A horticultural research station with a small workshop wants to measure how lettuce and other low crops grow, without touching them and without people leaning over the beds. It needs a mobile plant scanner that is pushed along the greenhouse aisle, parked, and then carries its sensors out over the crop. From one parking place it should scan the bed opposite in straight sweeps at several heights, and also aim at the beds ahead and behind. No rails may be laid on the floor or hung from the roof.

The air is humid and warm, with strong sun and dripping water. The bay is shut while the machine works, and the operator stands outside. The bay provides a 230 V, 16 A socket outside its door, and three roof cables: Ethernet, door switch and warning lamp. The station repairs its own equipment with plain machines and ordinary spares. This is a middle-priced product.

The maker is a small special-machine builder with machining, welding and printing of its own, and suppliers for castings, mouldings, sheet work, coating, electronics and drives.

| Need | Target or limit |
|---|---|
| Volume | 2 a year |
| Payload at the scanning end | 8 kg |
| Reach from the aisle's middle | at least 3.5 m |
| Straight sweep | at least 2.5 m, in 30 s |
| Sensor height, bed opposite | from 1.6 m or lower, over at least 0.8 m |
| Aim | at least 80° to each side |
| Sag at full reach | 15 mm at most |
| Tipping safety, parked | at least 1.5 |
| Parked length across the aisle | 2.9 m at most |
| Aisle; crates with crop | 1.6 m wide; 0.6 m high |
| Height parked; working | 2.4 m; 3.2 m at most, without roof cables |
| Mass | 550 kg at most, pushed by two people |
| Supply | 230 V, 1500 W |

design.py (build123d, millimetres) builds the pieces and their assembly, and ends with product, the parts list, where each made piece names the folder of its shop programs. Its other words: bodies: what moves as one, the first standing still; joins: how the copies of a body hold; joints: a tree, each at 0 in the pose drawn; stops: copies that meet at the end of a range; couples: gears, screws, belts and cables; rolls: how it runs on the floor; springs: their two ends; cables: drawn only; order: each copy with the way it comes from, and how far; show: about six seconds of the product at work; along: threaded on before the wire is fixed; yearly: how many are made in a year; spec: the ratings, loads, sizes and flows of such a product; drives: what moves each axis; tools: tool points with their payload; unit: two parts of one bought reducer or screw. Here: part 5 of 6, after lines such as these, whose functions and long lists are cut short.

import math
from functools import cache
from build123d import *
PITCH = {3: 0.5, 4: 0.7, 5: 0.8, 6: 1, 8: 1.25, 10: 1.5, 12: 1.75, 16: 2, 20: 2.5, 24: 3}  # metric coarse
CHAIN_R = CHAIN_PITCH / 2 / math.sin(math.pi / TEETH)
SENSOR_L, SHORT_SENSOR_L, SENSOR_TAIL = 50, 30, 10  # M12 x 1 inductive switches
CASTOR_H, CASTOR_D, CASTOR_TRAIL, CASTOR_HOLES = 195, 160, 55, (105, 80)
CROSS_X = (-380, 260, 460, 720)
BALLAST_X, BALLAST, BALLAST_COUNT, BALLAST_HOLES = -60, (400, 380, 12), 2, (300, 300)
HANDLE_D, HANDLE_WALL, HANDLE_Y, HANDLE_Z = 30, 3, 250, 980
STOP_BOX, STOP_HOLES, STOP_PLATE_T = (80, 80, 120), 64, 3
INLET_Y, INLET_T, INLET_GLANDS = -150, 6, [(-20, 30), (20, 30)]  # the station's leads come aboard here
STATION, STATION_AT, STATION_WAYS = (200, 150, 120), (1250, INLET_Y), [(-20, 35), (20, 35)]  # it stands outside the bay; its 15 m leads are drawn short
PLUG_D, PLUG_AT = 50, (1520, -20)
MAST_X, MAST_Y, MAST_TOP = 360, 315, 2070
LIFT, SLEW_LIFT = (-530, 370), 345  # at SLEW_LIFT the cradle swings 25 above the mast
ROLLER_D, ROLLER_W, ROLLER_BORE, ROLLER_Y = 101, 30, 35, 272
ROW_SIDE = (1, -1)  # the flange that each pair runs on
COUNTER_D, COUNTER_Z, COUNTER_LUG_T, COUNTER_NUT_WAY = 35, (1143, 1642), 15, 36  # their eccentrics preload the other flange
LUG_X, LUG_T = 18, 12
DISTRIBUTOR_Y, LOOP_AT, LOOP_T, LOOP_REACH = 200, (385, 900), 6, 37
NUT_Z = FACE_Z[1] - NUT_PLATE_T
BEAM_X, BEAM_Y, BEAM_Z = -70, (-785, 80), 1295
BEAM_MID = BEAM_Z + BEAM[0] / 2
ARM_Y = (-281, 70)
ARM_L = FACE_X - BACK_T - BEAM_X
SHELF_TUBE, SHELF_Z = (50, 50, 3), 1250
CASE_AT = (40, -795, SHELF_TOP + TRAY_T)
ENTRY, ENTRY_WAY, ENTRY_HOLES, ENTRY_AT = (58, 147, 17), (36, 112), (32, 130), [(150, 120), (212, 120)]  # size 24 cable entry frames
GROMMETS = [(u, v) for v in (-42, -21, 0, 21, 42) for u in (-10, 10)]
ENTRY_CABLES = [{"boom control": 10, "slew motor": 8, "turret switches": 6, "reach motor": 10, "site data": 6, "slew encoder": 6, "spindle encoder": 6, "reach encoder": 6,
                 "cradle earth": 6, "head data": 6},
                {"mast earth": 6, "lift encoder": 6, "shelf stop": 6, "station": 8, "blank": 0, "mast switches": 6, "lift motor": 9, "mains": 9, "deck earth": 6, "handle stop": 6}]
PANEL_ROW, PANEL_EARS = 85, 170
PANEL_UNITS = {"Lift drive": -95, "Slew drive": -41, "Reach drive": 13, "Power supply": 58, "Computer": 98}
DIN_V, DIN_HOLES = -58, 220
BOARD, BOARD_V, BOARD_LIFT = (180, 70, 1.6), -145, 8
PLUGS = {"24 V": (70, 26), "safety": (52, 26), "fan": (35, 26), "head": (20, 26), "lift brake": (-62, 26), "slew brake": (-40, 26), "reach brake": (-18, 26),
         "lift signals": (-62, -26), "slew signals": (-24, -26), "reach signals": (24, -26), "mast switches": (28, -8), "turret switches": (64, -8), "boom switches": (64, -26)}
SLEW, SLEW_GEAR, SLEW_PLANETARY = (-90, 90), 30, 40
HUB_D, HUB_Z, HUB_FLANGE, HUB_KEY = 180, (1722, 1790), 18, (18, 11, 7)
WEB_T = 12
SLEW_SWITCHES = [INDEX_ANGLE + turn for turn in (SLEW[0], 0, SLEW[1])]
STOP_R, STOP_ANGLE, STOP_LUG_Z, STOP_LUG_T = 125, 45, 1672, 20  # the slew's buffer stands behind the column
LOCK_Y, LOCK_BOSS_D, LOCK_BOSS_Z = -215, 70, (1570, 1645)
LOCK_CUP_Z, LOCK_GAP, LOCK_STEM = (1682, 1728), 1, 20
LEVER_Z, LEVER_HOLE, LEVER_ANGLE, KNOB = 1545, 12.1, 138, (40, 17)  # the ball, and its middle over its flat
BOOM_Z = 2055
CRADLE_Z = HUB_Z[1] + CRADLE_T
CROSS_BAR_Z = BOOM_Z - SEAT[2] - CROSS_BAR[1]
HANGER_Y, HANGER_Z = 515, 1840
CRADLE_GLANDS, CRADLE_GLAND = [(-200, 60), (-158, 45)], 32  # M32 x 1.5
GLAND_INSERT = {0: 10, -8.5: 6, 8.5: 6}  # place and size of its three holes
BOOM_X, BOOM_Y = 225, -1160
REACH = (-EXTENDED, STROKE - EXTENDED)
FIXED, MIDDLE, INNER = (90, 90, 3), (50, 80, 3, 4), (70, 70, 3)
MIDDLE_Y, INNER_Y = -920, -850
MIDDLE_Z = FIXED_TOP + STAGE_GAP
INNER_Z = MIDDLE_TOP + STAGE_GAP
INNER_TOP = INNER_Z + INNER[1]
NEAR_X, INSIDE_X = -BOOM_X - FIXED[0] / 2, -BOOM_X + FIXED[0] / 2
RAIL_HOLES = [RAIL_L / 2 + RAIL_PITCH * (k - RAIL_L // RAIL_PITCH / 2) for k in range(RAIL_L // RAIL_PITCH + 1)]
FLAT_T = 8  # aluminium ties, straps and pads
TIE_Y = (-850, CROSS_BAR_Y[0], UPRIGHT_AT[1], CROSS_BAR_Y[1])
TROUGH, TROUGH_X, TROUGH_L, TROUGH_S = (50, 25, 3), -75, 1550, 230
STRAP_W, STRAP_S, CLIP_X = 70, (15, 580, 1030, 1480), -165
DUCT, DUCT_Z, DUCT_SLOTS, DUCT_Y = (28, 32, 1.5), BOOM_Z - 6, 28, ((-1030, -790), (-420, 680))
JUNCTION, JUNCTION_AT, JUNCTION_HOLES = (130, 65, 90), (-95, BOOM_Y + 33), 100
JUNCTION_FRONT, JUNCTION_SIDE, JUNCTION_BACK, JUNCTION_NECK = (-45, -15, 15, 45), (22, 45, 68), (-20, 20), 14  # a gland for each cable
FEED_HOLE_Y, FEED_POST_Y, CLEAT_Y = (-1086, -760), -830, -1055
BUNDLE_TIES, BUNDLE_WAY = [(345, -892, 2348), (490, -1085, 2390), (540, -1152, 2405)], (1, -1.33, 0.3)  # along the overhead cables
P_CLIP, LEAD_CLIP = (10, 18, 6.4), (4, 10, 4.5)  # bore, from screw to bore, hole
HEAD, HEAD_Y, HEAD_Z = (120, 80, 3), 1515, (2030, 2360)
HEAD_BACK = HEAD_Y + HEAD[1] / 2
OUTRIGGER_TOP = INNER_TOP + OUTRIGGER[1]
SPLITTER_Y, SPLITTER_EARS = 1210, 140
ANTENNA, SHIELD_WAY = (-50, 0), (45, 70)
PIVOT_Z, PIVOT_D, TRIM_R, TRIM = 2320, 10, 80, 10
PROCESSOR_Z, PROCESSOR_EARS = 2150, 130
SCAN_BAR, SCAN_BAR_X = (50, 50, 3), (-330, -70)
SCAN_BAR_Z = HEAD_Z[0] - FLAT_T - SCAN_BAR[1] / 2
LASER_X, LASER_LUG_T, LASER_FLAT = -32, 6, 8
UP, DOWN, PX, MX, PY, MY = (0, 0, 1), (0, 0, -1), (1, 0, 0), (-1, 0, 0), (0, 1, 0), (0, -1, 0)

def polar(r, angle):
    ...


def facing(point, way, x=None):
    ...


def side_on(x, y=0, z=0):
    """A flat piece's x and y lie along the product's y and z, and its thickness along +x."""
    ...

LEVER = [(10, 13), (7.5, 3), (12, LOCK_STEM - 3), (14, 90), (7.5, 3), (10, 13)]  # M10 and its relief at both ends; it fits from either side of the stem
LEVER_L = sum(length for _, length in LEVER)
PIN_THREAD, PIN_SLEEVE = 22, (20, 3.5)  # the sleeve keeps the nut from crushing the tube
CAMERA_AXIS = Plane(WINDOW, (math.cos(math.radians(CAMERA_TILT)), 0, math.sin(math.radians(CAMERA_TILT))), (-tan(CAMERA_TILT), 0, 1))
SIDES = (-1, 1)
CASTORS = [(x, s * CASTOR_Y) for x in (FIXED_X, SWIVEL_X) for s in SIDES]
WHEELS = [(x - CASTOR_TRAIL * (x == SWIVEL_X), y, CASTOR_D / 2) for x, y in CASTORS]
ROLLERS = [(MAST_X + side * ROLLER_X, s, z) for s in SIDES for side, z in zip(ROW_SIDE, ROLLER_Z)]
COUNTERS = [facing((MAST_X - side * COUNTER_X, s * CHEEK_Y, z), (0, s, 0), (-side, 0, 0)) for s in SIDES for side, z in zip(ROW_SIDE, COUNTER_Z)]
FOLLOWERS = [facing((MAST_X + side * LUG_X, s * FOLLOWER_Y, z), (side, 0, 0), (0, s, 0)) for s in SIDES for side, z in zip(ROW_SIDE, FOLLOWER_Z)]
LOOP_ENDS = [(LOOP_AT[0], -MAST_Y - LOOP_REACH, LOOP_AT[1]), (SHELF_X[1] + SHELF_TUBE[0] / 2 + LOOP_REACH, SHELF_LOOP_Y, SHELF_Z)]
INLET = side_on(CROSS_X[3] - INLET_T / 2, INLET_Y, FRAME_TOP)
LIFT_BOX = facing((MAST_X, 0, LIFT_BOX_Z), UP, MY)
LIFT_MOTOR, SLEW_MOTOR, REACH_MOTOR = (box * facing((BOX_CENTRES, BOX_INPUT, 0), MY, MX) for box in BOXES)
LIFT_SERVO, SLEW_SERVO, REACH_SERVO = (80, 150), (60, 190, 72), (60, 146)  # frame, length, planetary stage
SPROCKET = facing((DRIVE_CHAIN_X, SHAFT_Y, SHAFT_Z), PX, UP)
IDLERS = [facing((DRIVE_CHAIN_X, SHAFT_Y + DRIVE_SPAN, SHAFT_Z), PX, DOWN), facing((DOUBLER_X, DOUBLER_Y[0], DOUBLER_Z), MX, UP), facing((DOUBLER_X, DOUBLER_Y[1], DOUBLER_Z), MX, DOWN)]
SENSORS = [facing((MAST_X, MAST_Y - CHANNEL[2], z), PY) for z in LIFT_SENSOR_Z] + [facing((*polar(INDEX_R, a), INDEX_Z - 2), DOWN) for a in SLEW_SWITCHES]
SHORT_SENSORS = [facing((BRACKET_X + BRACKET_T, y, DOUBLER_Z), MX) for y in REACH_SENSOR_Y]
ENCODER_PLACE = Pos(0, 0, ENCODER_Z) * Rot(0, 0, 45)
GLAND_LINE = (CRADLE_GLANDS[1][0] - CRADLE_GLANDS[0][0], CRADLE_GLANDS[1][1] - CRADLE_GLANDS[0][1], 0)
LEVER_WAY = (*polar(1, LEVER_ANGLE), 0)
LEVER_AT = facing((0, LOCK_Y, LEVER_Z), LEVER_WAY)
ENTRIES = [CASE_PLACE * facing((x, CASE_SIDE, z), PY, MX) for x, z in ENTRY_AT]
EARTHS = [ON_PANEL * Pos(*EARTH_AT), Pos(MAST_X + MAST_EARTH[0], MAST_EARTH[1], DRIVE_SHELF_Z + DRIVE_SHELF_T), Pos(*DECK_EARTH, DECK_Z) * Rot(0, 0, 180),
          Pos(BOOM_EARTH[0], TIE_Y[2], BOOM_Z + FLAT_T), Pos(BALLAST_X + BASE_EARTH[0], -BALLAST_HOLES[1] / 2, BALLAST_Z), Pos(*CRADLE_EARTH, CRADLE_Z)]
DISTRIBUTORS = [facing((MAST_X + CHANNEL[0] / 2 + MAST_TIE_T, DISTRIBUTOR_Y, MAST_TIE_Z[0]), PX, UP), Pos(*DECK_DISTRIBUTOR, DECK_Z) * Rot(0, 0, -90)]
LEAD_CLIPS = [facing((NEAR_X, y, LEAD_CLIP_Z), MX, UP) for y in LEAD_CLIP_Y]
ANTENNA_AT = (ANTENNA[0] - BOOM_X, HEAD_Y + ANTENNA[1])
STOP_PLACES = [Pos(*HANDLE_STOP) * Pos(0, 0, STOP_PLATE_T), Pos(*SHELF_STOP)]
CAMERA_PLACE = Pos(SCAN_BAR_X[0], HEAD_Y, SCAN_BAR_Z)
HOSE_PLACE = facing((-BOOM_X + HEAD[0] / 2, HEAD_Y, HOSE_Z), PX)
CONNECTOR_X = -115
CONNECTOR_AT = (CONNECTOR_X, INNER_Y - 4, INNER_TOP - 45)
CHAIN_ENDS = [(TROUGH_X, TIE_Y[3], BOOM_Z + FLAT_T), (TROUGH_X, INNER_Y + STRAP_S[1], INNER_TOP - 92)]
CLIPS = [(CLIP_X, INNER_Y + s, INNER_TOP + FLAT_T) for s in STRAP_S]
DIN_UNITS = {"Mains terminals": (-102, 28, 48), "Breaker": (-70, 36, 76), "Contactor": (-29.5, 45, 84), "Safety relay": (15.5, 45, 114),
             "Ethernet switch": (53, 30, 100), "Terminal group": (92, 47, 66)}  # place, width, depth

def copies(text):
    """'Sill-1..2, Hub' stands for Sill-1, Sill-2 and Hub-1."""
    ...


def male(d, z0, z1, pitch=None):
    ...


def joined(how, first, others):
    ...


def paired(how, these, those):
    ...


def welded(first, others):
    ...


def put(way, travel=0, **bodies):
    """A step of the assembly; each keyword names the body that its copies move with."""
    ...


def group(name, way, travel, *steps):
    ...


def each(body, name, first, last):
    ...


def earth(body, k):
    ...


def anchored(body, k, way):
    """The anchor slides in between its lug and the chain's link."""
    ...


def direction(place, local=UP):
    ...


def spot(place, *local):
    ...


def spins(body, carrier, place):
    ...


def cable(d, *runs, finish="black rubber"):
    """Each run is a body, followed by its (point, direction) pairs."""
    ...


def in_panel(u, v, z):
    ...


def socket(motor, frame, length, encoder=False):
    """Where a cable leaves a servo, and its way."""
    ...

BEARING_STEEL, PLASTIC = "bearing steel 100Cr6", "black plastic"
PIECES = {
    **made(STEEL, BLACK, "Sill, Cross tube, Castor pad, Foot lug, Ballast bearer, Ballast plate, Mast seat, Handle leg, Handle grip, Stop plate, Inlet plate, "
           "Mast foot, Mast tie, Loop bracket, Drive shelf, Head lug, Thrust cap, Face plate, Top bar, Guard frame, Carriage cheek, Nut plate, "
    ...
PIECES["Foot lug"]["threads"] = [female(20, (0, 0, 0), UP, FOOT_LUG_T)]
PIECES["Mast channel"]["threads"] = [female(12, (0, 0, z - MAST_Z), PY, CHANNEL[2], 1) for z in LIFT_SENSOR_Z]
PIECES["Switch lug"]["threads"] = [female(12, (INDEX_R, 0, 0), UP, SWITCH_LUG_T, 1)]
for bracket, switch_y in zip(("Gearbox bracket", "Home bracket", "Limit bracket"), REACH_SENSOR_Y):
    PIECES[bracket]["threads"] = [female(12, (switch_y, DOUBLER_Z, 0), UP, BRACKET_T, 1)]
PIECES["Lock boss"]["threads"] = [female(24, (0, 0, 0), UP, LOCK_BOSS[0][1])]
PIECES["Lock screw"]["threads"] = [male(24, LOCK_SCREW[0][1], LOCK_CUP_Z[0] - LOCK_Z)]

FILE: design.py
PIECES["Lock lever"]["threads"] = [male(10, 0, LEVER[0][1]), male(10, LEVER_L - LEVER[5][1], LEVER_L)]
PIECES["Drive idler pin"]["threads"] = PIECES["Doubler pin"]["threads"] = [male(12, 0, PIN_THREAD)]

# Steel is MAG welded and aluminium TIG welded, with fillet seams, before the coat goes on.
# Metal threads without a locking nut get medium-strength thread locker, except the earth studs and the transport lock.
JOINS = [
    *welded("Sill-1..2", "Cross tube-1..4"), *welded("Sill-1", "Castor pad-1, Castor pad-3, Foot lug-1, Foot lug-3"),
    *welded("Sill-2", "Castor pad-2, Castor pad-4, Foot lug-2, Foot lug-4"), *welded("Cross tube-1..2", "Ballast bearer-1..2"),
    *welded("Cross tube-2..3", "Mast seat-1..2"), *welded("Cross tube-4, Handle grip", "Handle leg-1..2"), *welded("Handle grip", "Stop plate"),
    *welded("Cross tube-4", "Inlet plate"), *paired("press", "Sill-1..2, Sill-1..2", "Sill plug-1..4"),
    *paired("weld", "Mast channel-1..2, Mast channel-1..2", "Mast foot-1..2, Head lug-1..2"), *welded("Mast channel-1..2", "Mast tie-1..2, Drive shelf"),
    *welded("Mast channel-1", "Loop bracket"), *welded("Shelf far rail", "Shelf loop bracket"), *paired("press", "Loop bracket, Shelf loop bracket", "Loop cable bush-1..2"),
    *welded("Face plate, Top bar", "Carriage cheek-1..2, Guard frame"), *welded("Nut plate, Carriage rib", "Face plate, Carriage cheek-1..2"),
    *welded("Carriage cheek-1", "Follower lug-1..2, Counter lug-1..2, Roller stub-1..2, Buffer pad-1, Buffer pad-3"),
    *welded("Carriage cheek-2", "Follower lug-3..4, Counter lug-3..4, Roller stub-3..4, Buffer pad-2, Buffer pad-4"),
    *welded("Beam", "Deck, Post, Reaction boss, Cable saddle"), *welded("Platform arm-1..2", "Beam, Back plate, Deck"), *welded("Back plate", "Deck"),
    *welded("Shelf near rail, Shelf far rail", "Shelf end, Shelf tie-1"), *welded("Shelf near rail", "Shelf cap-2, Shelf spacer-1..2"),
    *welded("Shelf far rail", "Shelf tie-2..3, Shelf cap-1, Shelf cap-3, Shelf spacer-3"), *paired("weld", "Shelf tie-2..3", "Shelf cap-4..5"),
    *welded("Case tray", "Shelf end, Shelf far rail, Shelf tie-2..3"), *joined("clamp", "DIN rail", ", ".join(DIN_UNITS)),
    *welded("Column", "Turret foot, Turret web, Switch lug-1..3, Stop lug"), *welded("Turret web", "Turret foot, Lock boss"),
    *welded("Stop lug", "Stop post"), *joined("glue", "Stop post", "Slew buffer"),
    *joined("press", "Column", "Lower bearing cup, Upper bearing cup, Shaft seal"), *joined("press", "Spindle", "Upper bearing cone"),
    *joined("press", "Hub", "Index pin"), *joined("press", "Lock cup", "Lock screw, Lock pad"), *joined("press", "Thrust housing", "Thrust bearing outer ring"),
    *welded("Cradle plate", "Cradle cheek-1..2, Cradle front wall, Upright, Slew striker-1..2, Cradle peg"), *welded("Cradle cheek-1..2", "Cradle rear wall, Cradle front wall, Cross bar-1"),
    *welded("Strut", "Cradle front wall, Strut lug, Cable hanger"), *welded("Cross bar-2", "Strut lug, Strut gusset, Bar cap-2, Bar cap-4, Boom seat-3..4"),
    *welded("Strut lug", "Strut gusset"), *welded("Cross bar-1", "Bar cap-1, Bar cap-3, Boom seat-1..2"), *welded("Upright", "Boom seat-5"),
    *welded("Near fixed tube, Far fixed tube", "Boom tie-1..4"), *welded("Near fixed tube", "Side pad-1..4, Cable cleat, Bearing pad, Idler plate"),
    *paired("weld", "Near fixed tube, Far fixed tube, Near middle tube, Far middle tube", "Rail seat-1..4"), *paired("glue", "Rail-1..4", "Rail strip-1..4"),
    *welded("Near middle tube", "Block pad-1..2"), *welded("Far middle tube", "Block pad-3..4"), *welded("Inner tube-1", "Block pad-5..6"), *welded("Inner tube-2", "Block pad-7..8"),
    *paired("weld", "Middle tie-2, Near fixed tube, Inner tube-1", "Anchor lug-1..3"), *paired("weld", "Middle tie-1, Middle tie-3", "Buffer lug-1..2"),
    *paired("weld", "Boom tie-1, Boom tie-4, Top strap-1, Top strap-4", "Stage striker-1..4"),
    *welded("Far fixed tube", "Feed post"), *welded("Trough-1", "Boom tie-1..3"), *welded("Boom tie-4", "Chain end-1"), *welded("Gearbox bracket", "Switch hood"),
    *welded("Near middle tube, Far middle tube, Trough-2", "Middle tie-1..4"), *welded("Near middle tube", "Switch flag"),
    *welded("Inner tube-1..2", "Top strap-1..4"), *welded("Inner tube-1", "Nose cheek-1..2, Outrigger"), *welded("Inner tube-2", "Nose cheek-3..4"),
    *welded("Nose plate-1", "Nose cheek-1..2"), *welded("Nose plate-2", "Nose cheek-3..4"), *welded("Top strap-1", "Connector plate"),
    *welded("Top strap-2", "Chain end-2"), *welded("Outrigger", "Head plate, Drip shield"), *welded("Scan bar", "Head floor, Laser lug"),
    *paired("snap", "Roller stub-1..4, Drive idler pin, Doubler pin-1..2", "Roller circlip-1..4, Idler circlip-1..3"), *joined("glue", "Camera box", "Camera window"),
    *paired("press", "Scan bar, Head floor, Drip shield, Platform arm-1..2", "Bar plug, Head cable bush, Small cable bush, Arm cable bush-1..2"), *joined("press", "Far fixed tube", "Boom cable bush-1..2"),
]

ORDER = [
    put(UP, 100, base="Sill-1..2"), put(UP, 100, base="Cross tube-1..4"), put(DOWN, 30, base="Castor pad-1..4, Foot lug-1..4"),
    put(UP, 100, base="Ballast bearer-1..2, Mast seat-1..2, Handle leg-1..2"), put(UP, 60, base="Handle grip"), put(UP, 20, base="Stop plate, Inlet plate"),
    put(MX, 30, base="Sill plug-1..2"), put(PX, 30, base="Sill plug-3..4"),
    put(DOWN, 30, base="Fixed castor-1", wheel_1="Castor wheel-1"), put(DOWN, 30, base="Fixed castor-2", wheel_2="Castor wheel-2"),
    put(DOWN, 30, base="Swivel plate-1", swivel_1="Swivel fork-1", wheel_3="Swivel wheel-1"),
    put(DOWN, 30, base="Swivel plate-2", swivel_2="Swivel fork-2", wheel_4="Swivel wheel-2"), put(DOWN, 20, base="Castor bolt-1..16"),
    put(DOWN, 70, base="Levelling foot-1..4"), put(UP, 60, base="Foot nut-1..4"),
    *[put(UP, 100, base=f"Ballast plate-{k + 1}") for k in range(BALLAST_COUNT)], put(UP, 100, base="Ballast bolt-1..4"), put(DOWN, 40, base="Ballast nut-1..4"),
    put(UP, 20, base="Stop box-1, Emergency stop button-1"), put(DOWN, 20, base="Stop box screw-1..2"), put(PX, 20, base="Inlet gland-1..2"),
    put(UP, 20, base="Operator station, Station stop button, Reset button, Isolator knob, Mains plug"), *earth("base", 5),

    *group("mast", UP, 60, put(UP, 20, base="Mast channel-1..2"), put(DOWN, 280, base="Drive shelf"), put(DOWN, 20, base="Mast foot-1..2"),
           put(PX, 20, base="Mast tie-1..2"), put(UP, 30, base="Head lug-1..2"), put(MY, 20, base="Loop bracket")),
    put(UP, 20, base="Loop cable bush-1"), *earth("base", 2),
    put(PX, 20, base="Switch distributor"), put(PX, 20, base="Distributor screw-1..2"),
    put(UP, 60, base="Mast bolt-1..8"), put(DOWN, 40, base="Mast nut-1..8"),
    *group("lift drive", [(0, 0, -10), (600, 0, 0)], 0, put(UP, 20, base="Lift gearbox", lift_screw="Lift worm wheel", lift_rotor="Lift worm"),
           put(PX, 50, base="Lift motor", lift_rotor="Lift rotor"), put(PX, 20, base="Lift motor screw-1..4")),
    put(UP, 30, base="Lift gearbox screw-1..4"), put(UP, 40, base="Lift buffer stud-1..2, Lift buffer-1..2"), put(UP, 30, base="Spiral cover"),
    *group("lift screw", UP, 1700, put(UP, 20, lift_screw="Lead screw", carriage="Lift nut, Safety nut"), put(MY, 20, lift_screw="Gearbox key-1")),
    *group("carriage", UP, 1050,
           put(UP, 20, carriage="Face plate, Top bar"), put(PX, 20, carriage="Carriage cheek-1..2"), put(PX, 130, carriage="Nut plate, Carriage rib"),
           put(MY, 20, carriage="Guard frame, Follower lug-1..2, Counter lug-1..2, Roller stub-1..2"), put(PY, 20, carriage="Follower lug-3..4, Counter lug-3..4, Roller stub-3..4"),
           put(DOWN, 20, carriage="Buffer pad-1..2"), put(UP, 20, carriage="Buffer pad-3..4"),
           put(MY, 50, carriage="Mast roller inner ring-1..2", **each("mast_roller", "Mast roller", 1, 2)), put(MY, 10, carriage="Roller circlip-1..2"),
           put(PY, 50, carriage="Mast roller inner ring-3..4", **each("mast_roller", "Mast roller", 3, 4)), put(PY, 10, carriage="Roller circlip-3..4"),
           *[put((side, 0, 0), 40, carriage=f"Side roller stud-{k}", **each("side_roller", "Side roller", k, k)) for k, side in enumerate(2 * ROW_SIDE, 1)],
           *[put([(-20 * side, 0, 0), (0, 100 * s, 0)], carriage=f"Side roller {name}-{k}") for name in ("washer", "nut")
             for k, (s, side) in enumerate([(s, side) for s in SIDES for side in ROW_SIDE], 1)],
           put(MY, 50, carriage="Counter roller stud-1..2", **each("counter_roller", "Counter roller", 1, 2)),
           put(PY, 50, carriage="Counter roller stud-3..4", **each("counter_roller", "Counter roller", 3, 4)),
           *[put(way, 30, carriage=f"Counter roller {name}-{ks}") for name in ("washer", "nut") for way, ks in ((PY, "1..2"), (MY, "3..4"))]),
    put(UP, 30, carriage="Nut washer-1..4"), put(UP, 40, carriage="Nut screw-1..4"),
    *group("mast head", UP, 70, put(UP, 20, base="Mast head"), put(DOWN, 40, base="Lift buffer stud-3..4, Lift buffer-3..4")),
    put(UP, 40, base="Mast head bolt-1..4"), put(UP, 70, base="Thrust housing"),
    put(UP, 50, base="Thrust bearing outer ring", lift_screw="Thrust bearing inner ring"), put(UP, 30, base="Thrust cap"), put(UP, 40, base="Housing screw-1..4"),
    put(UP, 30, lift_screw="Thrust nut"), put(PY, 20, base="Proximity switch-1..3"), put(PY, 60, base="Switch nut-1..3"),

    *group("platform", MX, 30, put(UP, 20, carriage="Beam"), put(PX, 20, carriage="Platform arm-1..2"), put(PX, 20, carriage="Back plate"),
           put(UP, 20, carriage="Deck, Cable saddle"), put(MX, 80, carriage="Post, Reaction boss"),
           put(MY, 80, carriage="Arm cable bush-1"), put(PY, 80, carriage="Arm cable bush-2")),
    put([(-30, 0, 0), (0, -150, 0), (0, 0, -250)], carriage="Platform bolt-1..2"), put([(-30, 0, 0), (0, 0, -250)], carriage="Platform bolt-3..4"),
    put([(-30, 0, 0), (0, 150, 0), (0, 0, -250)], carriage="Platform bolt-5..6"), *earth("carriage", 3),
    put(UP, 20, carriage="Switch distributor-2"), put(UP, 20, carriage="Distributor screw-3..4"),
    *group("turret", UP, 30, put(UP, 20, carriage="Turret foot"), put(UP, 40, carriage="Column"), put(MY, 20, carriage="Turret web"),
           *[put((*polar(1, a), 0), 40, carriage=name) for a, name in zip((*SLEW_SWITCHES, STOP_ANGLE), copies("Switch lug-1..3, Stop lug"))],
           put(UP, 30, carriage="Stop post"), put(UP, 50, carriage="Slew buffer"), put(UP, 90, carriage="Lock boss"), put(DOWN, 60, carriage="Lower bearing cup"), put(UP, 50, carriage="Upper bearing cup")),
    put(UP, 300, carriage="Turret bolt-1..10"), put(MX, 110, carriage="Grease nipple"),
    *group("spindle", UP, 400, put(UP, 20, boom="Spindle"), put(DOWN, 380, boom="Upper bearing cone")),
    put(DOWN, 220, boom="Lower bearing cone"), put(DOWN, 200, boom="Bearing nut"), put(UP, 110, carriage="Shaft seal"),
    put(UP, 70, carriage="Proximity switch-4..6"), put(UP, 50, carriage="Switch nut-4..6"), put(PX, 20, boom="Hub key"), put([(20, 0, 0), (0, 0, -150)], boom="Gearbox key-2"),
    put(UP, 90, boom="Hub"), put(UP, 50, boom="Index pin, Hub cap"), put(UP, 50, boom="Hub cap bolt-1..3"),
    put(UP, 130, lock="Lock screw"), put(UP, 30, lock="Lock cup"), put(UP, 30, lock="Lock pad"),
    put(LEVER_WAY, 40, lock="Lock lever"), put(direction(LEVER_AT, DOWN), 16, lock="Lever nut"), put(LEVER_WAY, 30, lock="Ball knob"),
    *group("slew drive", DOWN, 180, put(UP, 20, carriage="Slew gearbox", boom="Slew worm wheel, Slew torque limiter", slew_rotor="Slew worm"),
           put(MY, 50, carriage="Slew motor", slew_rotor="Slew rotor"), put(MY, 20, carriage="Motor screw-1..4"),
           put(DOWN, 80, carriage="Torque arm"), put(DOWN, 20, carriage="Gearbox screw-1..2, Encoder post-1..2")),
    put(DOWN, 80, boom="End washer"), put(DOWN, 100, boom="Spindle bolt"), put(MX, 50, carriage="Reaction bolt"),
    put([(20, 0, 0), (0, -50, 0), (0, 0, -150)], carriage="Reaction nut"),
    *group("encoder", DOWN, 30, put(UP, 20, carriage="Encoder plate"), put(UP, 20, carriage="Spindle encoder"), put(DOWN, 20, carriage="Encoder screw-1..2")),
    put(DOWN, 20, carriage="Encoder post screw-1..2"),
    *group("shelf", DOWN, 30, put(UP, 20, carriage="Shelf near rail, Shelf far rail"), put(UP, 60, carriage="Shelf end, Shelf tie-1..3"),
           put(UP, 60, carriage="Shelf cap-1..5"), put(UP, 20, carriage="Shelf spacer-1..3, Case tray, Shelf loop bracket"), put(UP, 20, carriage="Loop cable bush-2")),
    put(DOWN, 100, carriage="Shelf screw-1..3"), put(UP, 20, carriage="Shelf nut-1..3"),
    put(UP, 20, carriage="Stop box-2, Emergency stop button-2"), put(DOWN, 20, carriage="Stop box screw-3..4"),
    put(UP, 20, carriage="Case, Case handle arm-1..2, Case grip"), put(UP, 20, carriage="Case washer-1..4"),
    put(UP, 30, carriage="Case bolt-1..4"), put(DOWN, 20, carriage="Case nut-1..4"),
    put(MX, 10, carriage="Sealing washer-1..4"), put(MX, 35, carriage="Panel screw-1..4"), put(PX, 30, carriage="Panel spacer-1..4"),
    *group("panel", PX, 280, put(PX, 20, carriage="Panel"), put(PX, 20, carriage=", ".join(PANEL_UNITS) + ", DIN rail, Standoff-1..6, Earth lock washer"),
           put(PX, 20, carriage="Unit screw-1..10, DIN rail screw-1..2, Interface board, Earth lug"), put(PX, 20, carriage="Earth stud, Board screw-1..6"),
           *[put(PX, 20, carriage=name) for name in DIN_UNITS]),
    put(PX, 20, carriage="Panel nut-1..4"), put(PY, 20, carriage="Boom cable entry, Base cable entry, Filter hood-2, Hood gasket-2"),
    put(PY, 120, carriage="Hood washer-5..8"), put(PY, 120, carriage="Entry screw-1..8, Hood screw-1..4"), put(MY, 12, carriage="Entry nut-1..8, Vent nut-5..8"),
    *group("lid", PX, 100, put(PX, 20, carriage="Case lid"), put(PX, 20, carriage="Filter hood-1, Hood gasket-1"), put(PX, 50, carriage="Hood washer-1..4"), put(PX, 50, carriage="Fan screw-1..4"),
           put(MX, 40, carriage="Fan"), put(MX, 15, carriage="Vent nut-1..4")),

    *group("cradle", UP, 60, put(UP, 20, boom="Cradle plate"), put(UP, 20, boom="Cradle cheek-1..2, Upright, Cradle peg"), put(DOWN, 20, boom="Slew striker-1..2"),
           put(UP, 260, boom="Cradle rear wall, Cradle front wall"),
           put(PY, 20, boom="Strut"), put(PY, 20, boom="Strut lug"), put(MX, 20, boom="Cable hanger"), put(UP, 60, boom="Cross bar-1..2"),
           put(PY, 20, boom="Strut gusset"), put(UP, 50, boom="Bar cap-1..4, Boom seat-1..5")),
    put(UP, 40, boom="Cradle bolt-1..8"), put(DOWN, 20, boom="Cradle gland-1..2"), *earth("boom", 6),
    *group("fixed boom", UP, 30, put(UP, 20, boom="Near fixed tube, Far fixed tube"), put(DOWN, 30, boom="Boom tie-1..4"),
           put(UP, 120, boom="Feed post, Cable cleat, Side pad-1..4, Bearing pad, Idler plate, Anchor lug-2, Trough-1, Chain end-1, Rail seat-1..2, Stage striker-1..2"),
           put(DOWN, 20, boom="Rear strap, Under cover"), put(DOWN, 30, boom="Strap bolt-1..4, Cover screw-1..6"),
           *[put([(0, 0, 20), (0, -80, 0)], boom=f"Strap nut-{k}") for k in (2, 4, 1, 3)],
           put(MX, 20, boom="Boom cable bush-1, Lead clip-1..4"), put(MX, 20, boom="Lead clip screw-1..4"), put(PX, 20, boom="Boom cable bush-2"),
           put(UP, 20, boom="Rail-1..2"), put(UP, 30, boom=f"Rail screw-1..{2 * len(RAIL_HOLES)}"), put(UP, 10, boom="Rail strip-1..2"),
           put(MY, 650, middle="Guide block-2, Guide block-4"), put(MY, 400, middle="Guide block-1, Guide block-3"),
           put([(15, 0, 0), (0, 0, 120)], boom="Return guide"), put(UP, 20, boom="Return guide washer-1..3"), put(UP, 30, boom="Return guide screw-1..3")),
    put(UP, 30, boom="Seat bolt-1..10"),
    *group("reach drive", MX, 30, put(UP, 20, boom="Gearbox bracket"), put(MX, 20, boom="Switch hood"), put(UP, 100, boom="Switch nut-7"), put(PX, 70, boom="Short proximity switch-1"),
           put(MX, 20, boom="Reach gearbox, Gearbox bearing cover, Gearbox end cap", drive_shaft="Reach worm wheel", reach_rotor="Reach worm"),
           put(PX, 20, boom="Gearbox screw-3..6")),
    put(MX, 20, boom="Home bracket, Limit bracket, Rear duct, Front duct"), put(MX, 20, boom="Bracket screw-1..8, Switch plate"),
    put(MX, 20, boom="Switch plate screw-1..2, Short proximity switch-2..3"),
    put(MX, 60, boom="Switch nut-8..9, Duct screw-1..5"), put(PY, 50, boom="Reach motor", reach_rotor="Reach rotor"), put(PY, 20, boom="Motor screw-5..8"),
    put(UP, 90, boom="Flange bearing", drive_shaft="Bearing insert"), put(PX, 20, boom="Bearing screw-1..2"),
    *group("drive shaft", MX, 280, put(UP, 20, drive_shaft="Drive shaft"), put(UP, 20, drive_shaft="Gearbox key-3")),
    put(UP, 20, drive_shaft="Sprocket key"), put([(29.5, 0, 0), (0, 0, 100)], drive_shaft="Drive sprocket"), put(MY, 20, drive_shaft="Insert set screw, Sprocket set screw"),
    put(PX, 40, boom="Drive idler pin"), put(MX, 30, boom="Pin washer-1"), put(MX, 30, boom="Pin nut-1"),
    put(PX, 30, boom="Idler inner ring-1", drive_idler="Idler sprocket-1"), put(PX, 10, boom="Idler circlip-1"),
    put(UP, 30, boom="Drive guide-1..4"), put("threaded", boom="Drive chain"), put(PX, 20, middle="Attachment link-1"),
    put([(12, 0, 0), (0, 0, 120)], boom="Chain cover"), put(PX, 80, boom="Drive guide screw-1..8"),
    put(UP, 30, boom="Junction box"), put(DOWN, 25, boom="Junction box screw-1..2"), *earth("boom", 4), put("tied", boom="Cable tie-1..3"),

    *group("middle stage", UP, 200, put(UP, 20, middle="Near middle tube, Far middle tube"), put(DOWN, 90, middle="Middle tie-1..4"),
           put(UP, 20, middle="Trough-2, Rail seat-3..4, Buffer lug-2"), put(DOWN, 20, middle="Anchor lug-1, Block pad-1..4, Buffer lug-1"), put(MX, 20, middle="Switch flag"),
           put(MY, 30, middle="Boom buffer stud-1, Boom buffer-1, Boom buffer stud-4, Boom buffer-4"), put(PY, 30, middle="Boom buffer stud-2..3, Boom buffer-2..3"),
           put(MX, 20, middle="Side guide-1..8"), put(MX, 40, middle="Side guide screw-1..16"), put(UP, 20, middle="Rail-3..4"),
           put(UP, 30, middle=f"Rail screw-{2 * len(RAIL_HOLES) + 1}..{4 * len(RAIL_HOLES)}"), put(UP, 10, middle="Rail strip-3..4"),
           put(MY, 100, middle="Pin sleeve-1"), put(PY, 120, middle="Pin sleeve-2"), put(MX, 80, middle="Doubler pin-1..2"),
           put(PX, 30, middle="Pin washer-2..3"), put(PX, 30, middle="Pin nut-2..3"),
           put(MX, 30, middle="Idler inner ring-2..3", rear_idler="Idler sprocket-2", front_idler="Idler sprocket-3"), put(MX, 10, middle="Idler circlip-2..3"),
           put("threaded", middle="Doubling chain"), put(MX, 20, boom="Attachment link-2", inner="Attachment link-3")),
    put(UP, 140, middle="Block screw-1..16"), *anchored("middle", 1, PX), *anchored("boom", 2, MX),
    put(MY, 620, inner="Guide block-6, Guide block-8"), put(MY, 300, inner="Guide block-5, Guide block-7"),
    *group("inner stage", UP, 180, put(UP, 20, inner="Inner tube-1..2"), put(UP, 20, inner="Top strap-1..4, Outrigger"),
           put(DOWN, 120, inner="Anchor lug-3, Block pad-5..8, Stage striker-3..4, Connector plate, Chain end-2"),
           put(UP, 160, inner="Nose cheek-3..4"), put(DOWN, 160, inner="Nose cheek-1..2"),
           put(PY, 200, inner="Nose plate-1..2, Head plate"), put(UP, 20, inner="Drip shield"), put(UP, 20, inner="Splitter, P-clip-1..4"),
           put(UP, 20, inner="Antenna, Small cable bush, Splitter screw-1..2, Clip screw-1..4"), put(DOWN, 20, inner="Antenna nut"), put(MY, 20, inner="Stage gland")),
    put(UP, 90, inner="Block screw-17..32"), *anchored("inner", 3, MX),
    *group("head", DOWN, 60, put(UP, 20, head="Head floor"), put(DOWN, 20, head="Scan bar"), put(DOWN, 20, head="Laser lug"),
           put(UP, 20, head="Head cable bush"), put(PX, 20, head="Bar plug"),
           *group("chassis", UP, 20, put(UP, 20, head="Head chassis"), put(MY, 20, head="Scan processor"), put(MY, 20, head="Processor screw-1..2")),
           put(DOWN, 30, head="Floor screw-1..2"),
           *group("sleeve", UP, 350, put(UP, 20, head="Head sleeve"), put(PX, 20, head="Hose fitting"), put([(-20, 0, 0), (0, 0, -60)], head="Hose nut")),
           put(UP, 20, head="Head lid"), put(UP, 20, head="Lid screw-1..2"), put(UP, 16, head="Line laser"), put(DOWN, 20, head="Laser nut"),
           put(MX, 50, head="Camera box"), put(DOWN, 20, head="Camera box screw-1..2"), put(PY, 40, head="Camera window"), put(PY, 50, head="Camera, Camera plug"),
           put(PY, 20, head="Camera lid"), put(PY, 20, head="Camera screw-1..2, Camera lid screw-1..3")),
    put(PY, 20, head="Pivot shim, Trim washer"), put(PY, 30, head="Pivot screw, Trim screw"),
]

LOCK = (round(90 + math.degrees(math.asin((KNOB[0] + WEB_T) / 2 / (LOCK_STEM / 2 + LEVER[3][1] + KNOB[1]))) - LEVER_ANGLE, 2), 360 * LOCK_GAP / PITCH[24])
PER_MM = math.degrees(1 / CHAIN_R)

JOINTS = [
    {"name": "lift", "type": "slide", "on": "base", "moves": "carriage", "at": [MAST_X, 0, NUT_Z], "axis": UP, "range": LIFT},
    {"name": "slew", "type": "hinge", "on": "carriage", "moves": "boom", "at": [0, 0, HUB_Z[0]], "axis": UP, "range": SLEW, "after": {"lift": SLEW_LIFT}},
    {"name": "reach", "type": "slide", "on": "boom", "moves": "middle", "at": [0, MIDDLE_Y, MIDDLE_Z], "axis": PY, "range": REACH},
    {"name": "inner stage", "type": "slide", "on": "middle", "moves": "inner", "at": [0, INNER_Y, INNER_Z], "axis": PY, "range": REACH},
    {"name": "head trim", "type": "hinge", "on": "inner", "moves": "head", "at": [-BOOM_X, HEAD_BACK, PIVOT_Z], "axis": PY, "range": [-TRIM, TRIM],
     "holds_by": ["Trim washer-1", "Head plate-1"]},
    {"name": "transport lock", "type": "screw", "on": "carriage", "moves": "lock", "at": [0, LOCK_Y, LEVER_Z], "axis": UP, "pitch": PITCH[24], "range": LOCK},
    spins("lift screw", "base", LIFT_BOX), spins("lift rotor", "base", LIFT_MOTOR), spins("slew rotor", "carriage", SLEW_MOTOR),
    spins("drive shaft", "boom", SPROCKET), spins("reach rotor", "boom", REACH_MOTOR),
    *[spins(name, carrier, side_on(*spot(place, 0, 0, 0))) for name, carrier, place in zip(("drive idler", "rear idler", "front idler"), ("boom", "middle", "middle"), IDLERS)],
    *[spins(f"mast roller {k}", "carriage", facing((x, s * ROLLER_Y, z), PY)) for k, (x, s, z) in enumerate(ROLLERS, 1)],
    *[spins(f"counter roller {k}", "carriage", place * Pos(0, 0, COUNTER_LUG_T)) for k, place in enumerate(COUNTERS, 1)],
    *[spins(f"side roller {k}", "carriage", place * Pos(0, 0, LUG_T)) for k, place in enumerate(FOLLOWERS, 1)],
    *[spins(f"swivel {k}", "base", Pos(*p, CASTOR_H)) for k, p in enumerate(CASTORS[2:], 1)],
    *[spins(f"wheel {k}", carrier, facing(p, PY)) for k, (p, carrier) in enumerate(zip(WHEELS, ("base", "base", "swivel 1", "swivel 2")), 1)],
]

# Supply rails
#   230 V 10 A: plug > operator station (isolator, 30 mA RCBO) > inlet gland > hanging loop > mains terminals > C10 breaker > power supply,
#               and through the contactor > three drives. So every mains lead that moves lies behind the RCBO, and none crosses the turret.
#               Earth goes to the drives and the motors' frames, and by a lead and stud of its own to panel, mast, base, platform, cradle and boom.
#   24 V 6.5 A: power supply > computer 1 A, Ethernet switch, safety relay and contactor coil 0.8 A, interface board 3 A (fused on the board).
# Loads
#   Lift motor 5 A (15 peak) and encoder:     lift drive, through the hanging loop.
#   Slew motor 1.6 A (5 peak) and encoder:    slew drive, through the platform arm; the spindle encoder goes to its second encoder input.
#   Reach motor 2.8 A (8.5 peak) and encoder: reach drive, uncut through the turret loop.
#   Brakes 0.5, 0.3 and 0.3 A: each drive's brake output switches its own on the board, whose lead joins the motor cable's brake pair at the drive's plug.
#   Nine proximity switches: three on the mast and three at the turret, with the reach's far limit, through a distributor each; two through the junction box.
#               The six limits use their NC output (pin 2, white), so a target or a broken lead stops the axis;
#               release, centre and home use their NO output (pin 4, black).
#               The board hands them to the drives' limit and home inputs. Its relays open both slew limits below the release switch,
#               and the lift's lower limit there unless the centre switch is made; the computer has no part in this.
#   Processor, camera and laser 0.7 A: board > terminal group > boom control cable > energy chain and hose; Ethernet through the splitter.
#   Power over Ethernet, IEEE 802.3af: the Ethernet switch feeds the splitter and its radio by the head's data cable, and the processor feeds the camera.
#   Fan 0.2 A: board.
# Stop circuit
#   The doubling chain and the mast are open, so the axes move only with the bay shut and the operator at the station outside.
#   The station's, the handle's and the shelf's stop buttons and the bay's door switch (overhead cable > boom control cable) lie in series
#   on the terminal group, in both channels of the safety relay. Only the station's reset button re-arms it, and it works the bay's warning lamp.
#   Its instant contacts darken the laser and start the drives' stop ramps (0.5 s); its delayed ones then drop contactor, torque and brakes.
EARTH_LEAD, RED_LEAD = "#9cb82e plastic", "red plastic"
EARTH_ENDS = [spot(at, 0, 16, 3.5) for at in EARTHS]
JUNCTION_PLACE, AXES = Pos(*JUNCTION_AT, BOOM_Z), ("lift", "slew", "reach")
JUNCTION_OUT = [spot(JUNCTION_PLACE, x, JUNCTION[1] / 2 + JUNCTION_NECK, 30) for x in JUNCTION_FRONT]
JUNCTION_REAR = [spot(JUNCTION_PLACE, x, -JUNCTION[1] / 2 - JUNCTION_NECK, 60) for x in JUNCTION_BACK]
ARM_HOLE_X, FIXED_MID, CLIP_LOOP = BEAM_X + ARM_L / 2, BOOM_Z + FIXED[1] / 2, (CLIP_X - P_CLIP[1], INNER_TOP + FLAT_T + 7)
INNER_MID, DUCT_RUN = INNER_Z + INNER[1] / 2, (NEAR_X - DUCT[0] / 2, DUCT_Z + 8)
TAILS = [spot(place, 0, 0, length + SENSOR_TAIL) for places, length in ((SENSORS, SENSOR_L), (SHORT_SENSORS, SHORT_SENSOR_L)) for place in places]

# The middles of the bundles: body, point and way
OVERHEAD = [("boom", (120, -1100, FIXED_MID), (1, 0.2, 0)), ("boom", (-INSIDE_X + 4, FEED_HOLE_Y[0], FIXED_MID), PX), ("boom", (BOOM_X, -1040, FIXED_MID), PY),
            ("boom", (BOOM_X, -806, FIXED_MID), PY), ("boom", (-NEAR_X - 4, FEED_HOLE_Y[1], FIXED_MID), PX), ("boom", (318, -770, 2160), (0, -0.2, 1)),
            ("boom", (290, FEED_POST_Y + 10, 2290), (0, -0.3, 1)), *[("boom", p, BUNDLE_WAY) for p in BUNDLE_TIES], ("boom", (790, -1630, 2516), (1, -2, 0.4))]
LIFT_LOOP = [("base", (462, -322, 520), (-1, -0.9, 0.4)), ("base", (*LOOP_ENDS[0][:2], 640), UP), ("base", (*LOOP_ENDS[0][:2], LOOP_AT[1] + 15), UP),
             ("base", (370, -400, 968), (-0.3, -1, 0)), ("base", (355, -448, 915), DOWN), ("base", (352, -452, 715), DOWN), ("base", (303, -496, 650), (-1, -0.9, 0)),
             ("base", (*LOOP_ENDS[1][:2], 715), UP), ("carriage", (*LOOP_ENDS[1][:2], SHELF_Z + 30), UP)]
TURRET_LOOP = [("carriage", (-140, 85, 1690), (0.9, 0.7, -1)), ("carriage", (-85, 135, 1600), (0.3, 0.5, -1)), ("carriage", (-60, 230, 1515), (0, 1, -0.3)),
               ("carriage", (-35, 320, 1460), (0.8, 0, -1)), ("carriage", (45, 270, 1410), (0.7, -1, -0.3)), ("carriage", (ARM_HOLE_X + 11, ARM_Y[1] + 40, BEAM_MID + 6), MY),
               ("carriage", (ARM_HOLE_X + 11, ARM_Y[0] - 70, BEAM_MID + 6), MY)]
PLATFORM_RUN = [("carriage", (ARM_HOLE_X - 12, y, BEAM_MID - 11), MY) for y in (ARM_Y[0] + 4, ARM_Y[0] - 70)]
BOOM_RUNS = [[("boom", (x, y, 2082), PY), ("boom", (x, -320, 2082), PY), ("boom", (x - 25, -140, 2015), (-0.4, 1, -0.45)), ("boom", (gx + 55, gy - 25, 1955), (-1, 0.7, -0.6)),
              ("boom", (gx, gy, CRADLE_Z + 60), DOWN), ("boom", (gx, gy, HUB_Z[1] - 30), DOWN)] for x, y, (gx, gy) in zip((-18, 14), (-960, -900), CRADLE_GLANDS)]
OVER_GEARBOX = [("boom", (-335, -560, 2184), (0, -1, 0.15)), ("boom", (-335, -690, 2183), MY), ("boom", (-305, -830, 2176), MY), ("boom", (-292, -1110, 2158), MY),
                ("boom", (-215, -1200, 2160), PX), ("boom", (-90, -1135, 2164), (1, 0.9, 0)), ("boom", (5, -1020, 2135), (0.3, 1, -0.5))]


def bundled(path, u, v, across):
    """The runs of a cable that lies at u, v in a bundle's section; across is the way of u where the path starts, and the bundle doesn't twist."""
    runs, across, last = [], Vector(across).normalized(), Vector(path[0][2]).normalized()
    for body, point, way in path:
        way = Vector(way).normalized()
        across -= (last + way) * across.dot(way) / (1 + last.dot(way))
        runs.append((body, (Vector(point) + across * u + way.cross(across) * v, way)))
        last = way
    return runs


def front(name, v=0):
    """A terminal on the front of a unit in the case."""
    if name in DIN_UNITS:
        return in_panel(DIN_UNITS[name][0], DIN_V + v, DIN_UNITS[name][2])
    if name in PANEL_UNITS:
        return in_panel(PANEL_UNITS[name], PANEL_ROW + v, 162 if "drive" in name else 122)
    return in_panel(PLUGS[name][0], BOARD_V + PLUGS[name][1], BOARD_LIFT + BOARD[2] + 10)


def lead(d, start, end, finish="black rubber"):
    top = [max(start[0], end[0], CASE_AT[0] + 185) + 18] + [(a + b) / 2 for a, b in zip(start[1:], end[1:])]
    return cable(d, ("carriage", (start, PX), (top, (0, end[1] - start[1], end[2] - start[2])), (end, MX)), finish=finish)


def to_case(name, end, *runs):
    """A cable that enters the case through its own grommet and ends at a terminal."""
    entry, sizes = next(pair for pair in zip(ENTRIES, ENTRY_CABLES) if name in pair[1])
    outside, inside = (spot(entry, *GROMMETS[list(sizes).index(name)], z) for z in (ENTRY[2] + 8, -15))
    turn = (CASE_AT[0] + 250, CASE_AT[1] + 40, (inside[2] + end[2]) / 2)
    way = (0, end[1] - inside[1], end[2] - inside[2])
    return cable(sizes[name], *runs, ("carriage", (outside, MY), (inside, MY), (turn, way), (end, MX)), finish=EARTH_LEAD if "earth" in name else "black rubber")


def from_base(name, end, place, *start):
    """place: in the hanging loop, one of six round the middle cable."""
    return to_case(name, end, ("base", *start), *bundled(LIFT_LOOP, *((0, 0) if place is None else polar(9.4, 60 * place)), (1, -1, 0)))


def from_platform(name, end, place, *start):
    return to_case(name, end, ("carriage", *start), *bundled(PLATFORM_RUN, *polar(5.5, 90 * place), PX))


def from_boom(name, end, gland, hole, *start, before=(), run=True):
    """hole: which of its cradle gland's three, from -1 to 1."""
    path, v = [*before, *BOOM_RUNS[gland][0 if run else -2:]], hole * max(GLAND_INSERT)
    loop = bundled([("boom", (0, 0, 0), DOWN), *TURRET_LOOP], 11 * gland - 5.5, v, GLAND_LINE)[1:]
    return to_case(name, end, ("boom", *start), *bundled(path[::-1], 0, v, GLAND_LINE)[::-1], *loop)


def to_distributor(k, port, *runs):
    return cable(4, *runs, (runs[-1][0], *[(spot(DISTRIBUTORS[k], 10 * port - 15, y, 20), direction(DISTRIBUTORS[k], PY)) for y in (-66, -58)]))


def along_ducts(k, *start):
    x, z = DUCT_RUN[0] + 6 * k - 3, DUCT_RUN[1]
    return cable(4, ("boom", *start, ((x, DUCT_Y[0][1] - 70, z), MY), ((x, DUCT_Y[0][0], z), MY), ((x - 4, -1130, 2075 - 8 * k), MY),
                     ((-205, -1210, 2070 - 8 * k), PX), ((JUNCTION_REAR[k][0] - 12, -1215, 2085), (0.4, 0, 1)), (JUNCTION_REAR[k], PY)))


LIFT_PLUGS, SLEW_PLUGS, REACH_PLUGS = ([socket(motor, *size[:2], encoder) for encoder in (False, True)]
                                       for motor, size in ((LIFT_MOTOR, LIFT_SERVO), (SLEW_MOTOR, SLEW_SERVO), (REACH_MOTOR, REACH_SERVO)))
STOP_FEET = [spot(place, x, STOP_BOX[1] / 2, 25) for place, x in zip(STOP_PLACES, (0, 24))]
STATION_OUT = [(STATION_AT[0] - STATION[0] / 2 - JUNCTION_NECK, STATION_AT[1] + y, z) for y, z in STATION_WAYS]
ABOARD = [[(out, MX), ((1020, out[1], 20), MX), ((850, out[1], 170), (-0.3, 0, 1)), *[(spot(INLET, *at, z), MX) for z in (50, -10)]] for out, at in zip(STATION_OUT, INLET_GLANDS)]
PROCESSOR_PLUGS = [(-BOOM_X + dx, HEAD_Y + 8, PROCESSOR_Z - 55) for dx in (-14, 0, 14)]
BAR_RISERS = [(((-BOOM_X + dx, HEAD_Y + dy, HEAD_Z[0] - FLAT_T), UP), (plug, UP)) for (dx, dy), plug in zip(((-5, 0), (3, -4), (3, 4)), PROCESSOR_PLUGS)]
CABLES = [
    cable(9, ("base", ((*PLUG_AT, PLUG_D / 2), MY), ((1450, -150, 20), (-1, -0.6, 0)), ((STATION_AT[0] + STATION[0] / 2 + JUNCTION_NECK, *STATION_OUT[0][1:]), MX))),
    *[cable(9, ("boom", (spot(JUNCTION_PLACE, JUNCTION[0] / 2 + JUNCTION_NECK, 0, z), PX)), *bundled(OVERHEAD, *polar(5.3, 120 * k - 120), UP))
      for k, z in zip((0, 2, 1), JUNCTION_SIDE)],  # Ethernet, door switch and warning lamp; they go on under the roof and are drawn short
    from_base("mains", front("Mains terminals", -18), 5, *ABOARD[0], ((560, -215, 390), (-1, -0.6, 0.8))),
    from_base("station", front("Terminal group", -18), 0, *ABOARD[1], ((560, -185, 400), (-1, -0.6, 0.8))),
    from_base("lift motor", front("Lift drive", -50), 3, LIFT_PLUGS[0], ((545, 42, 540), UP), ((540, -30, 585), MY)),
    from_base("lift encoder", front("Lift drive", -10), 1, LIFT_PLUGS[1], ((577, 32, 535), UP), ((572, -40, 572), MY)),
    from_base("mast switches", front("mast switches"), None, (spot(DISTRIBUTORS[0], 0, 58, 20), MY), ((470, -100, 690), (0.3, -1, -0.7))),
    from_base("handle stop", front("Terminal group", -12), 4, (STOP_FEET[0], PY), ((CROSS_X[3] - 24, HANDLE_Y - 18, 1000), DOWN), ((CROSS_X[3] - 19, HANDLE_Y, 900), DOWN),
              ((CROSS_X[3] - 19, HANDLE_Y, 360), DOWN), ((660, 150, 300), (-1, -2, 0)), ((540, -150, 400), (-0.6, -1, 0.5))),
    from_base("mast earth", front("Mains terminals", 18), 2, (EARTH_ENDS[1], PY), ((425, -108, 570), PX), ((475, -160, 550), (0.3, -1, -0.3))),
    cable(6, ("base", (EARTH_ENDS[4], PY), ((200, -100, 270), UP), ((280, -110, 480), (0.1, 0, 1)), ((320, -105, 582), PX), (EARTH_ENDS[1], MY)), finish=EARTH_LEAD),
    to_distributor(0, 0, ("base", (TAILS[0], PY), ((410, 405, 700), PX), ((448, 330, 735), MY))),
    *[to_distributor(0, k, ("base", (TAILS[k], PY), ((370 + 15 * k, 405, 1860), DOWN), ((432 + 6 * k, 300, 1770), DOWN), ((432 + 6 * k, 290 + 8 * k, 830), DOWN))) for k in (1, 2)],
    to_case("shelf stop", front("Terminal group", -6), ("carriage", (STOP_FEET[1], PY), ((412, -900, 1286), PY), ((400, -640, 1290), (-0.2, 1, 0)), ((310, -580, 1340), (-1, 0, 0.4)))),
    to_case("deck earth", front("Mains terminals", 12), ("carriage", (EARTH_ENDS[2], MY), ((215, -400, 1455), MY))),
    from_platform("slew motor", front("Slew drive", -50), 3, SLEW_PLUGS[0], ((-22, -215, 1345), DOWN), ((40, -205, 1315), PX)),
    from_platform("slew encoder", front("Slew drive", -10), 2, SLEW_PLUGS[1], ((-12, -252, 1355), DOWN), ((45, -238, 1330), PX)),
    from_platform("spindle encoder", front("Slew drive", -2), 1, (spot(ENCODER_PLACE, 15.6, -15.6, 9), PX), ((80, -40, 1300), (0.5, -1, 0.2)), ((95, -190, 1335), (0, -1, 0.2))),
    from_platform("turret switches", front("turret switches"), 0, (spot(DISTRIBUTORS[1], 22, 0, 20), MY), ((175, -30, 1420), (-0.3, -0.5, -1)), ((140, -140, 1340), (-0.5, -1, 0)),
                  ((102, -225, 1345), (-0.3, -1, 0.1))),
    to_distributor(1, 3, ("carriage", (TAILS[3], DOWN), ((85, 20, 1530), DOWN))),
    to_distributor(1, 2, ("carriage", (TAILS[4], DOWN), ((25, 78, 1560), (0.5, 0, -1)))),
    to_distributor(1, 1, ("carriage", (TAILS[5], DOWN), ((-70, 35, 1615), (0.3, 0.7, -1)), ((0, 85, 1510), (1, 0.1, -0.7)))),
    to_distributor(1, 0, ("boom", (TAILS[8], MX), ((-340, 760, 2150), DOWN), ((-310, 770, 2020), (0.3, -0.2, -1)), ((-200, 700, CROSS_BAR_Z - 6), PX), ((-60, 610, 1930), (0.3, -1, -1)),
                          ((-42, HANGER_Y, HANGER_Z + 16), (0, -1, -0.6)), ((-45, 410, 1813), (0, -1, -0.25)), ((-80, 200, 1780), (-0.3, -1, -0.1))),
                   ("carriage", ((-60, 125, 1670), (0.2, 0, -1)), ((-25, 200, 1545), (0.2, 1, -0.5)), ((15, 255, 1495), PX), ((65, 130, 1468), (0.3, -1, 0)))),
    from_boom("boom control", front("Terminal group", 0), 0, 0, (JUNCTION_OUT[2], PY)),
    from_boom("site data", front("Ethernet switch", -14), 0, -1, (JUNCTION_OUT[3], PY)),
    from_boom("head data", front("Ethernet switch", -7), 0, 1, (JUNCTION_OUT[1], PY)),
    from_boom("reach motor", front("Reach drive", -50), 1, 0, REACH_PLUGS[0], before=OVER_GEARBOX),
    from_boom("reach encoder", front("Reach drive", -10), 1, -1, REACH_PLUGS[1], before=OVER_GEARBOX),
    from_boom("cradle earth", front("Mains terminals", 6), 1, 1, (EARTH_ENDS[5], PY), ((-126, 20, 1845), UP), ((-140, 24, 1885), (-1, 0.8, 0)), run=False),
    cable(6, ("boom", (EARTH_ENDS[5], PY), ((-127, 72, 1880), UP), ((-90, 75, 1948), (1, 0, 0.5)), ((20, 45, 2040), UP), ((20, 10, 2073), MY), (EARTH_ENDS[3], MY)), finish=EARTH_LEAD),
    along_ducts(0, (TAILS[6], MX), ((-333, -738, 2225), MY), ((-335, -800, 2180), DOWN), ((DUCT_RUN[0] - 6, -815, 2095), (0.2, -1, -1))),
    along_ducts(1, (TAILS[7], MX), ((-335, 445, 2170), DOWN), ((-295, 380, 2105), (0.5, -1, -0.4)), *[(spot(clip, -LEAD_CLIP[1], 0, 4), MY) for clip in LEAD_CLIPS],
                ((DUCT_RUN[0], DUCT_Y[1][0], DUCT_RUN[1]), MY), *[((NEAR_X - 4, y, DUCT_Z + 5), MY) for y in (-530, -775)]),
    cable(10, ("boom", (JUNCTION_OUT[0], PY), ((-95, -975, 2085), (1, 0.5, 0)), ((-42, -915, 2075), PY), ((-42, 600, 2072), PY), ((-10, 770, 2089), PY), ((-43, 810, 2089), MX),
               ((TROUGH_X, TIE_Y[3] + 60, 2089), MY), ((TROUGH_X, TIE_Y[3], 2089), MY))),
    cable(26, ("boom", ((TROUGH_X, TIE_Y[3], 2089), MY), ((TROUGH_X, 560, 2080), MY)),  # energy chain, drawn round
          ("middle", ((TROUGH_X, MIDDLE_Y + 215, 2080), MY), ((TROUGH_X, MIDDLE_Y + 124, 2171), UP), ((TROUGH_X, MIDDLE_Y + 215, 2262), PY)),
          ("inner", ((TROUGH_X, CHAIN_ENDS[1][1] - 170, 2262), PY), ((TROUGH_X, CHAIN_ENDS[1][1], CHAIN_ENDS[1][2] + 26), PY)), finish=PLASTIC),
    cable(10, ("inner", ((TROUGH_X, CHAIN_ENDS[1][1], CHAIN_ENDS[1][2] + 26), PY), ((-110, -215, 2330), MX), ((-145, -300, 2345), MY), ((CONNECTOR_X, CONNECTOR_AT[1] + 40, CONNECTOR_AT[2]), MY),
               ((CONNECTOR_X, CONNECTOR_AT[1] - 30, CONNECTOR_AT[2]), MY), ((-40, -930, 2326), PX), ((170, -915, 2330), PX), ((BOOM_X, INNER_Y + 5, INNER_MID), PY), ((BOOM_X, 1000, INNER_MID), PY))),
    cable(42, ("inner", ((BOOM_X, 1000, INNER_MID - 8), PY), ((BOOM_X, 1080, 2289), (0, 1, -1.6)), ((BOOM_X, 1140, 2110), (0, 0.5, -1)), ((210, 1290, 2010), (-0.3, 1, -0.1)),
               ((60, 1430, 2030), (-1, 0.7, 0.2))), ("head", (spot(HOSE_PLACE, 0, 0, 25), MX)), finish=PLASTIC),  # conduit hose, drawn smooth
    cable(10, ("head", (spot(HOSE_PLACE, 0, 0, 25), MX), (spot(HOSE_PLACE, 0, 0, -10), MX), ((-200, HEAD_Y + 8, PROCESSOR_Z - 55), UP))),
    cable(7, ("inner", ((CONNECTOR_X - 4, CONNECTOR_AT[1] - 28, CONNECTOR_AT[2]), MY), ((-160, -915, 2364), (-1, 0, 1)), *[((CLIP_LOOP[0], y, CLIP_LOOP[1]), PY) for _, y, _ in CLIPS],
              ((-200, 1000, OUTRIGGER_TOP + 14), PY), ((-BOOM_X, SPLITTER_Y - 58, OUTRIGGER_TOP + 20), PY))),
    cable(6, ("inner", ((-BOOM_X, SPLITTER_Y + 58, OUTRIGGER_TOP + 20), PY), ((-190, 1520, OUTRIGGER_TOP + 35), PY), ((SHIELD_WAY[0] - BOOM_X, HEAD_Y + SHIELD_WAY[1], OUTRIGGER_TOP + 5), DOWN),
              ((SHIELD_WAY[0] - BOOM_X, HEAD_Y + SHIELD_WAY[1], OUTRIGGER_TOP - 12), DOWN), ((-295, 1592, 2240), DOWN)),
          ("head", ((-280, 1585, 2080), (0.3, 0, -1)), ((-100, 1570, 2005), PX), ((-52, 1540, 2000), MY), ((SCAN_BAR_X[1] + 4, HEAD_Y + 2.5, SCAN_BAR_Z), MX),
           ((-190, HEAD_Y + 3, SCAN_BAR_Z - 5), MX), *BAR_RISERS[2])),
    cable(3, ("inner", ((-BOOM_X - 12, SPLITTER_Y + 58, OUTRIGGER_TOP + 12), PY), ((ANTENNA_AT[0], ANTENNA_AT[1] - 8, OUTRIGGER_TOP + 10), PY))),
    cable(4, ("head", ((LASER_X - 14, HEAD_Y - 3, SCAN_BAR_Z), MX), ((-190, HEAD_Y - 3, SCAN_BAR_Z - 5), MX), *BAR_RISERS[1])),
    cable(5, ("head", (spot(CAMERA_PLACE * Location(CAMERA_AXIS), 20, 0, 97), CAMERA_AXIS.x_dir), (spot(CAMERA_PLACE, -10, 0, 6), PX), (spot(CAMERA_PLACE, 70, 0, 0), PX), *BAR_RISERS[0])),
    lead(5, front("Mains terminals", -10), front("Breaker", -10)), lead(5, front("Breaker", 10), front("Contactor", -10)), lead(5, front("Breaker", 16), front("Power supply", -50)),
    *[lead(5, front("Contactor", 10), front(f"{axis.title()} drive", 40)) for axis in AXES],
    *[lead(4, front("Power supply", -10), front(*end), RED_LEAD) for end in (("Computer", -50), ("Ethernet switch", 14), ("Safety relay", 18), ("24 V", 0))],
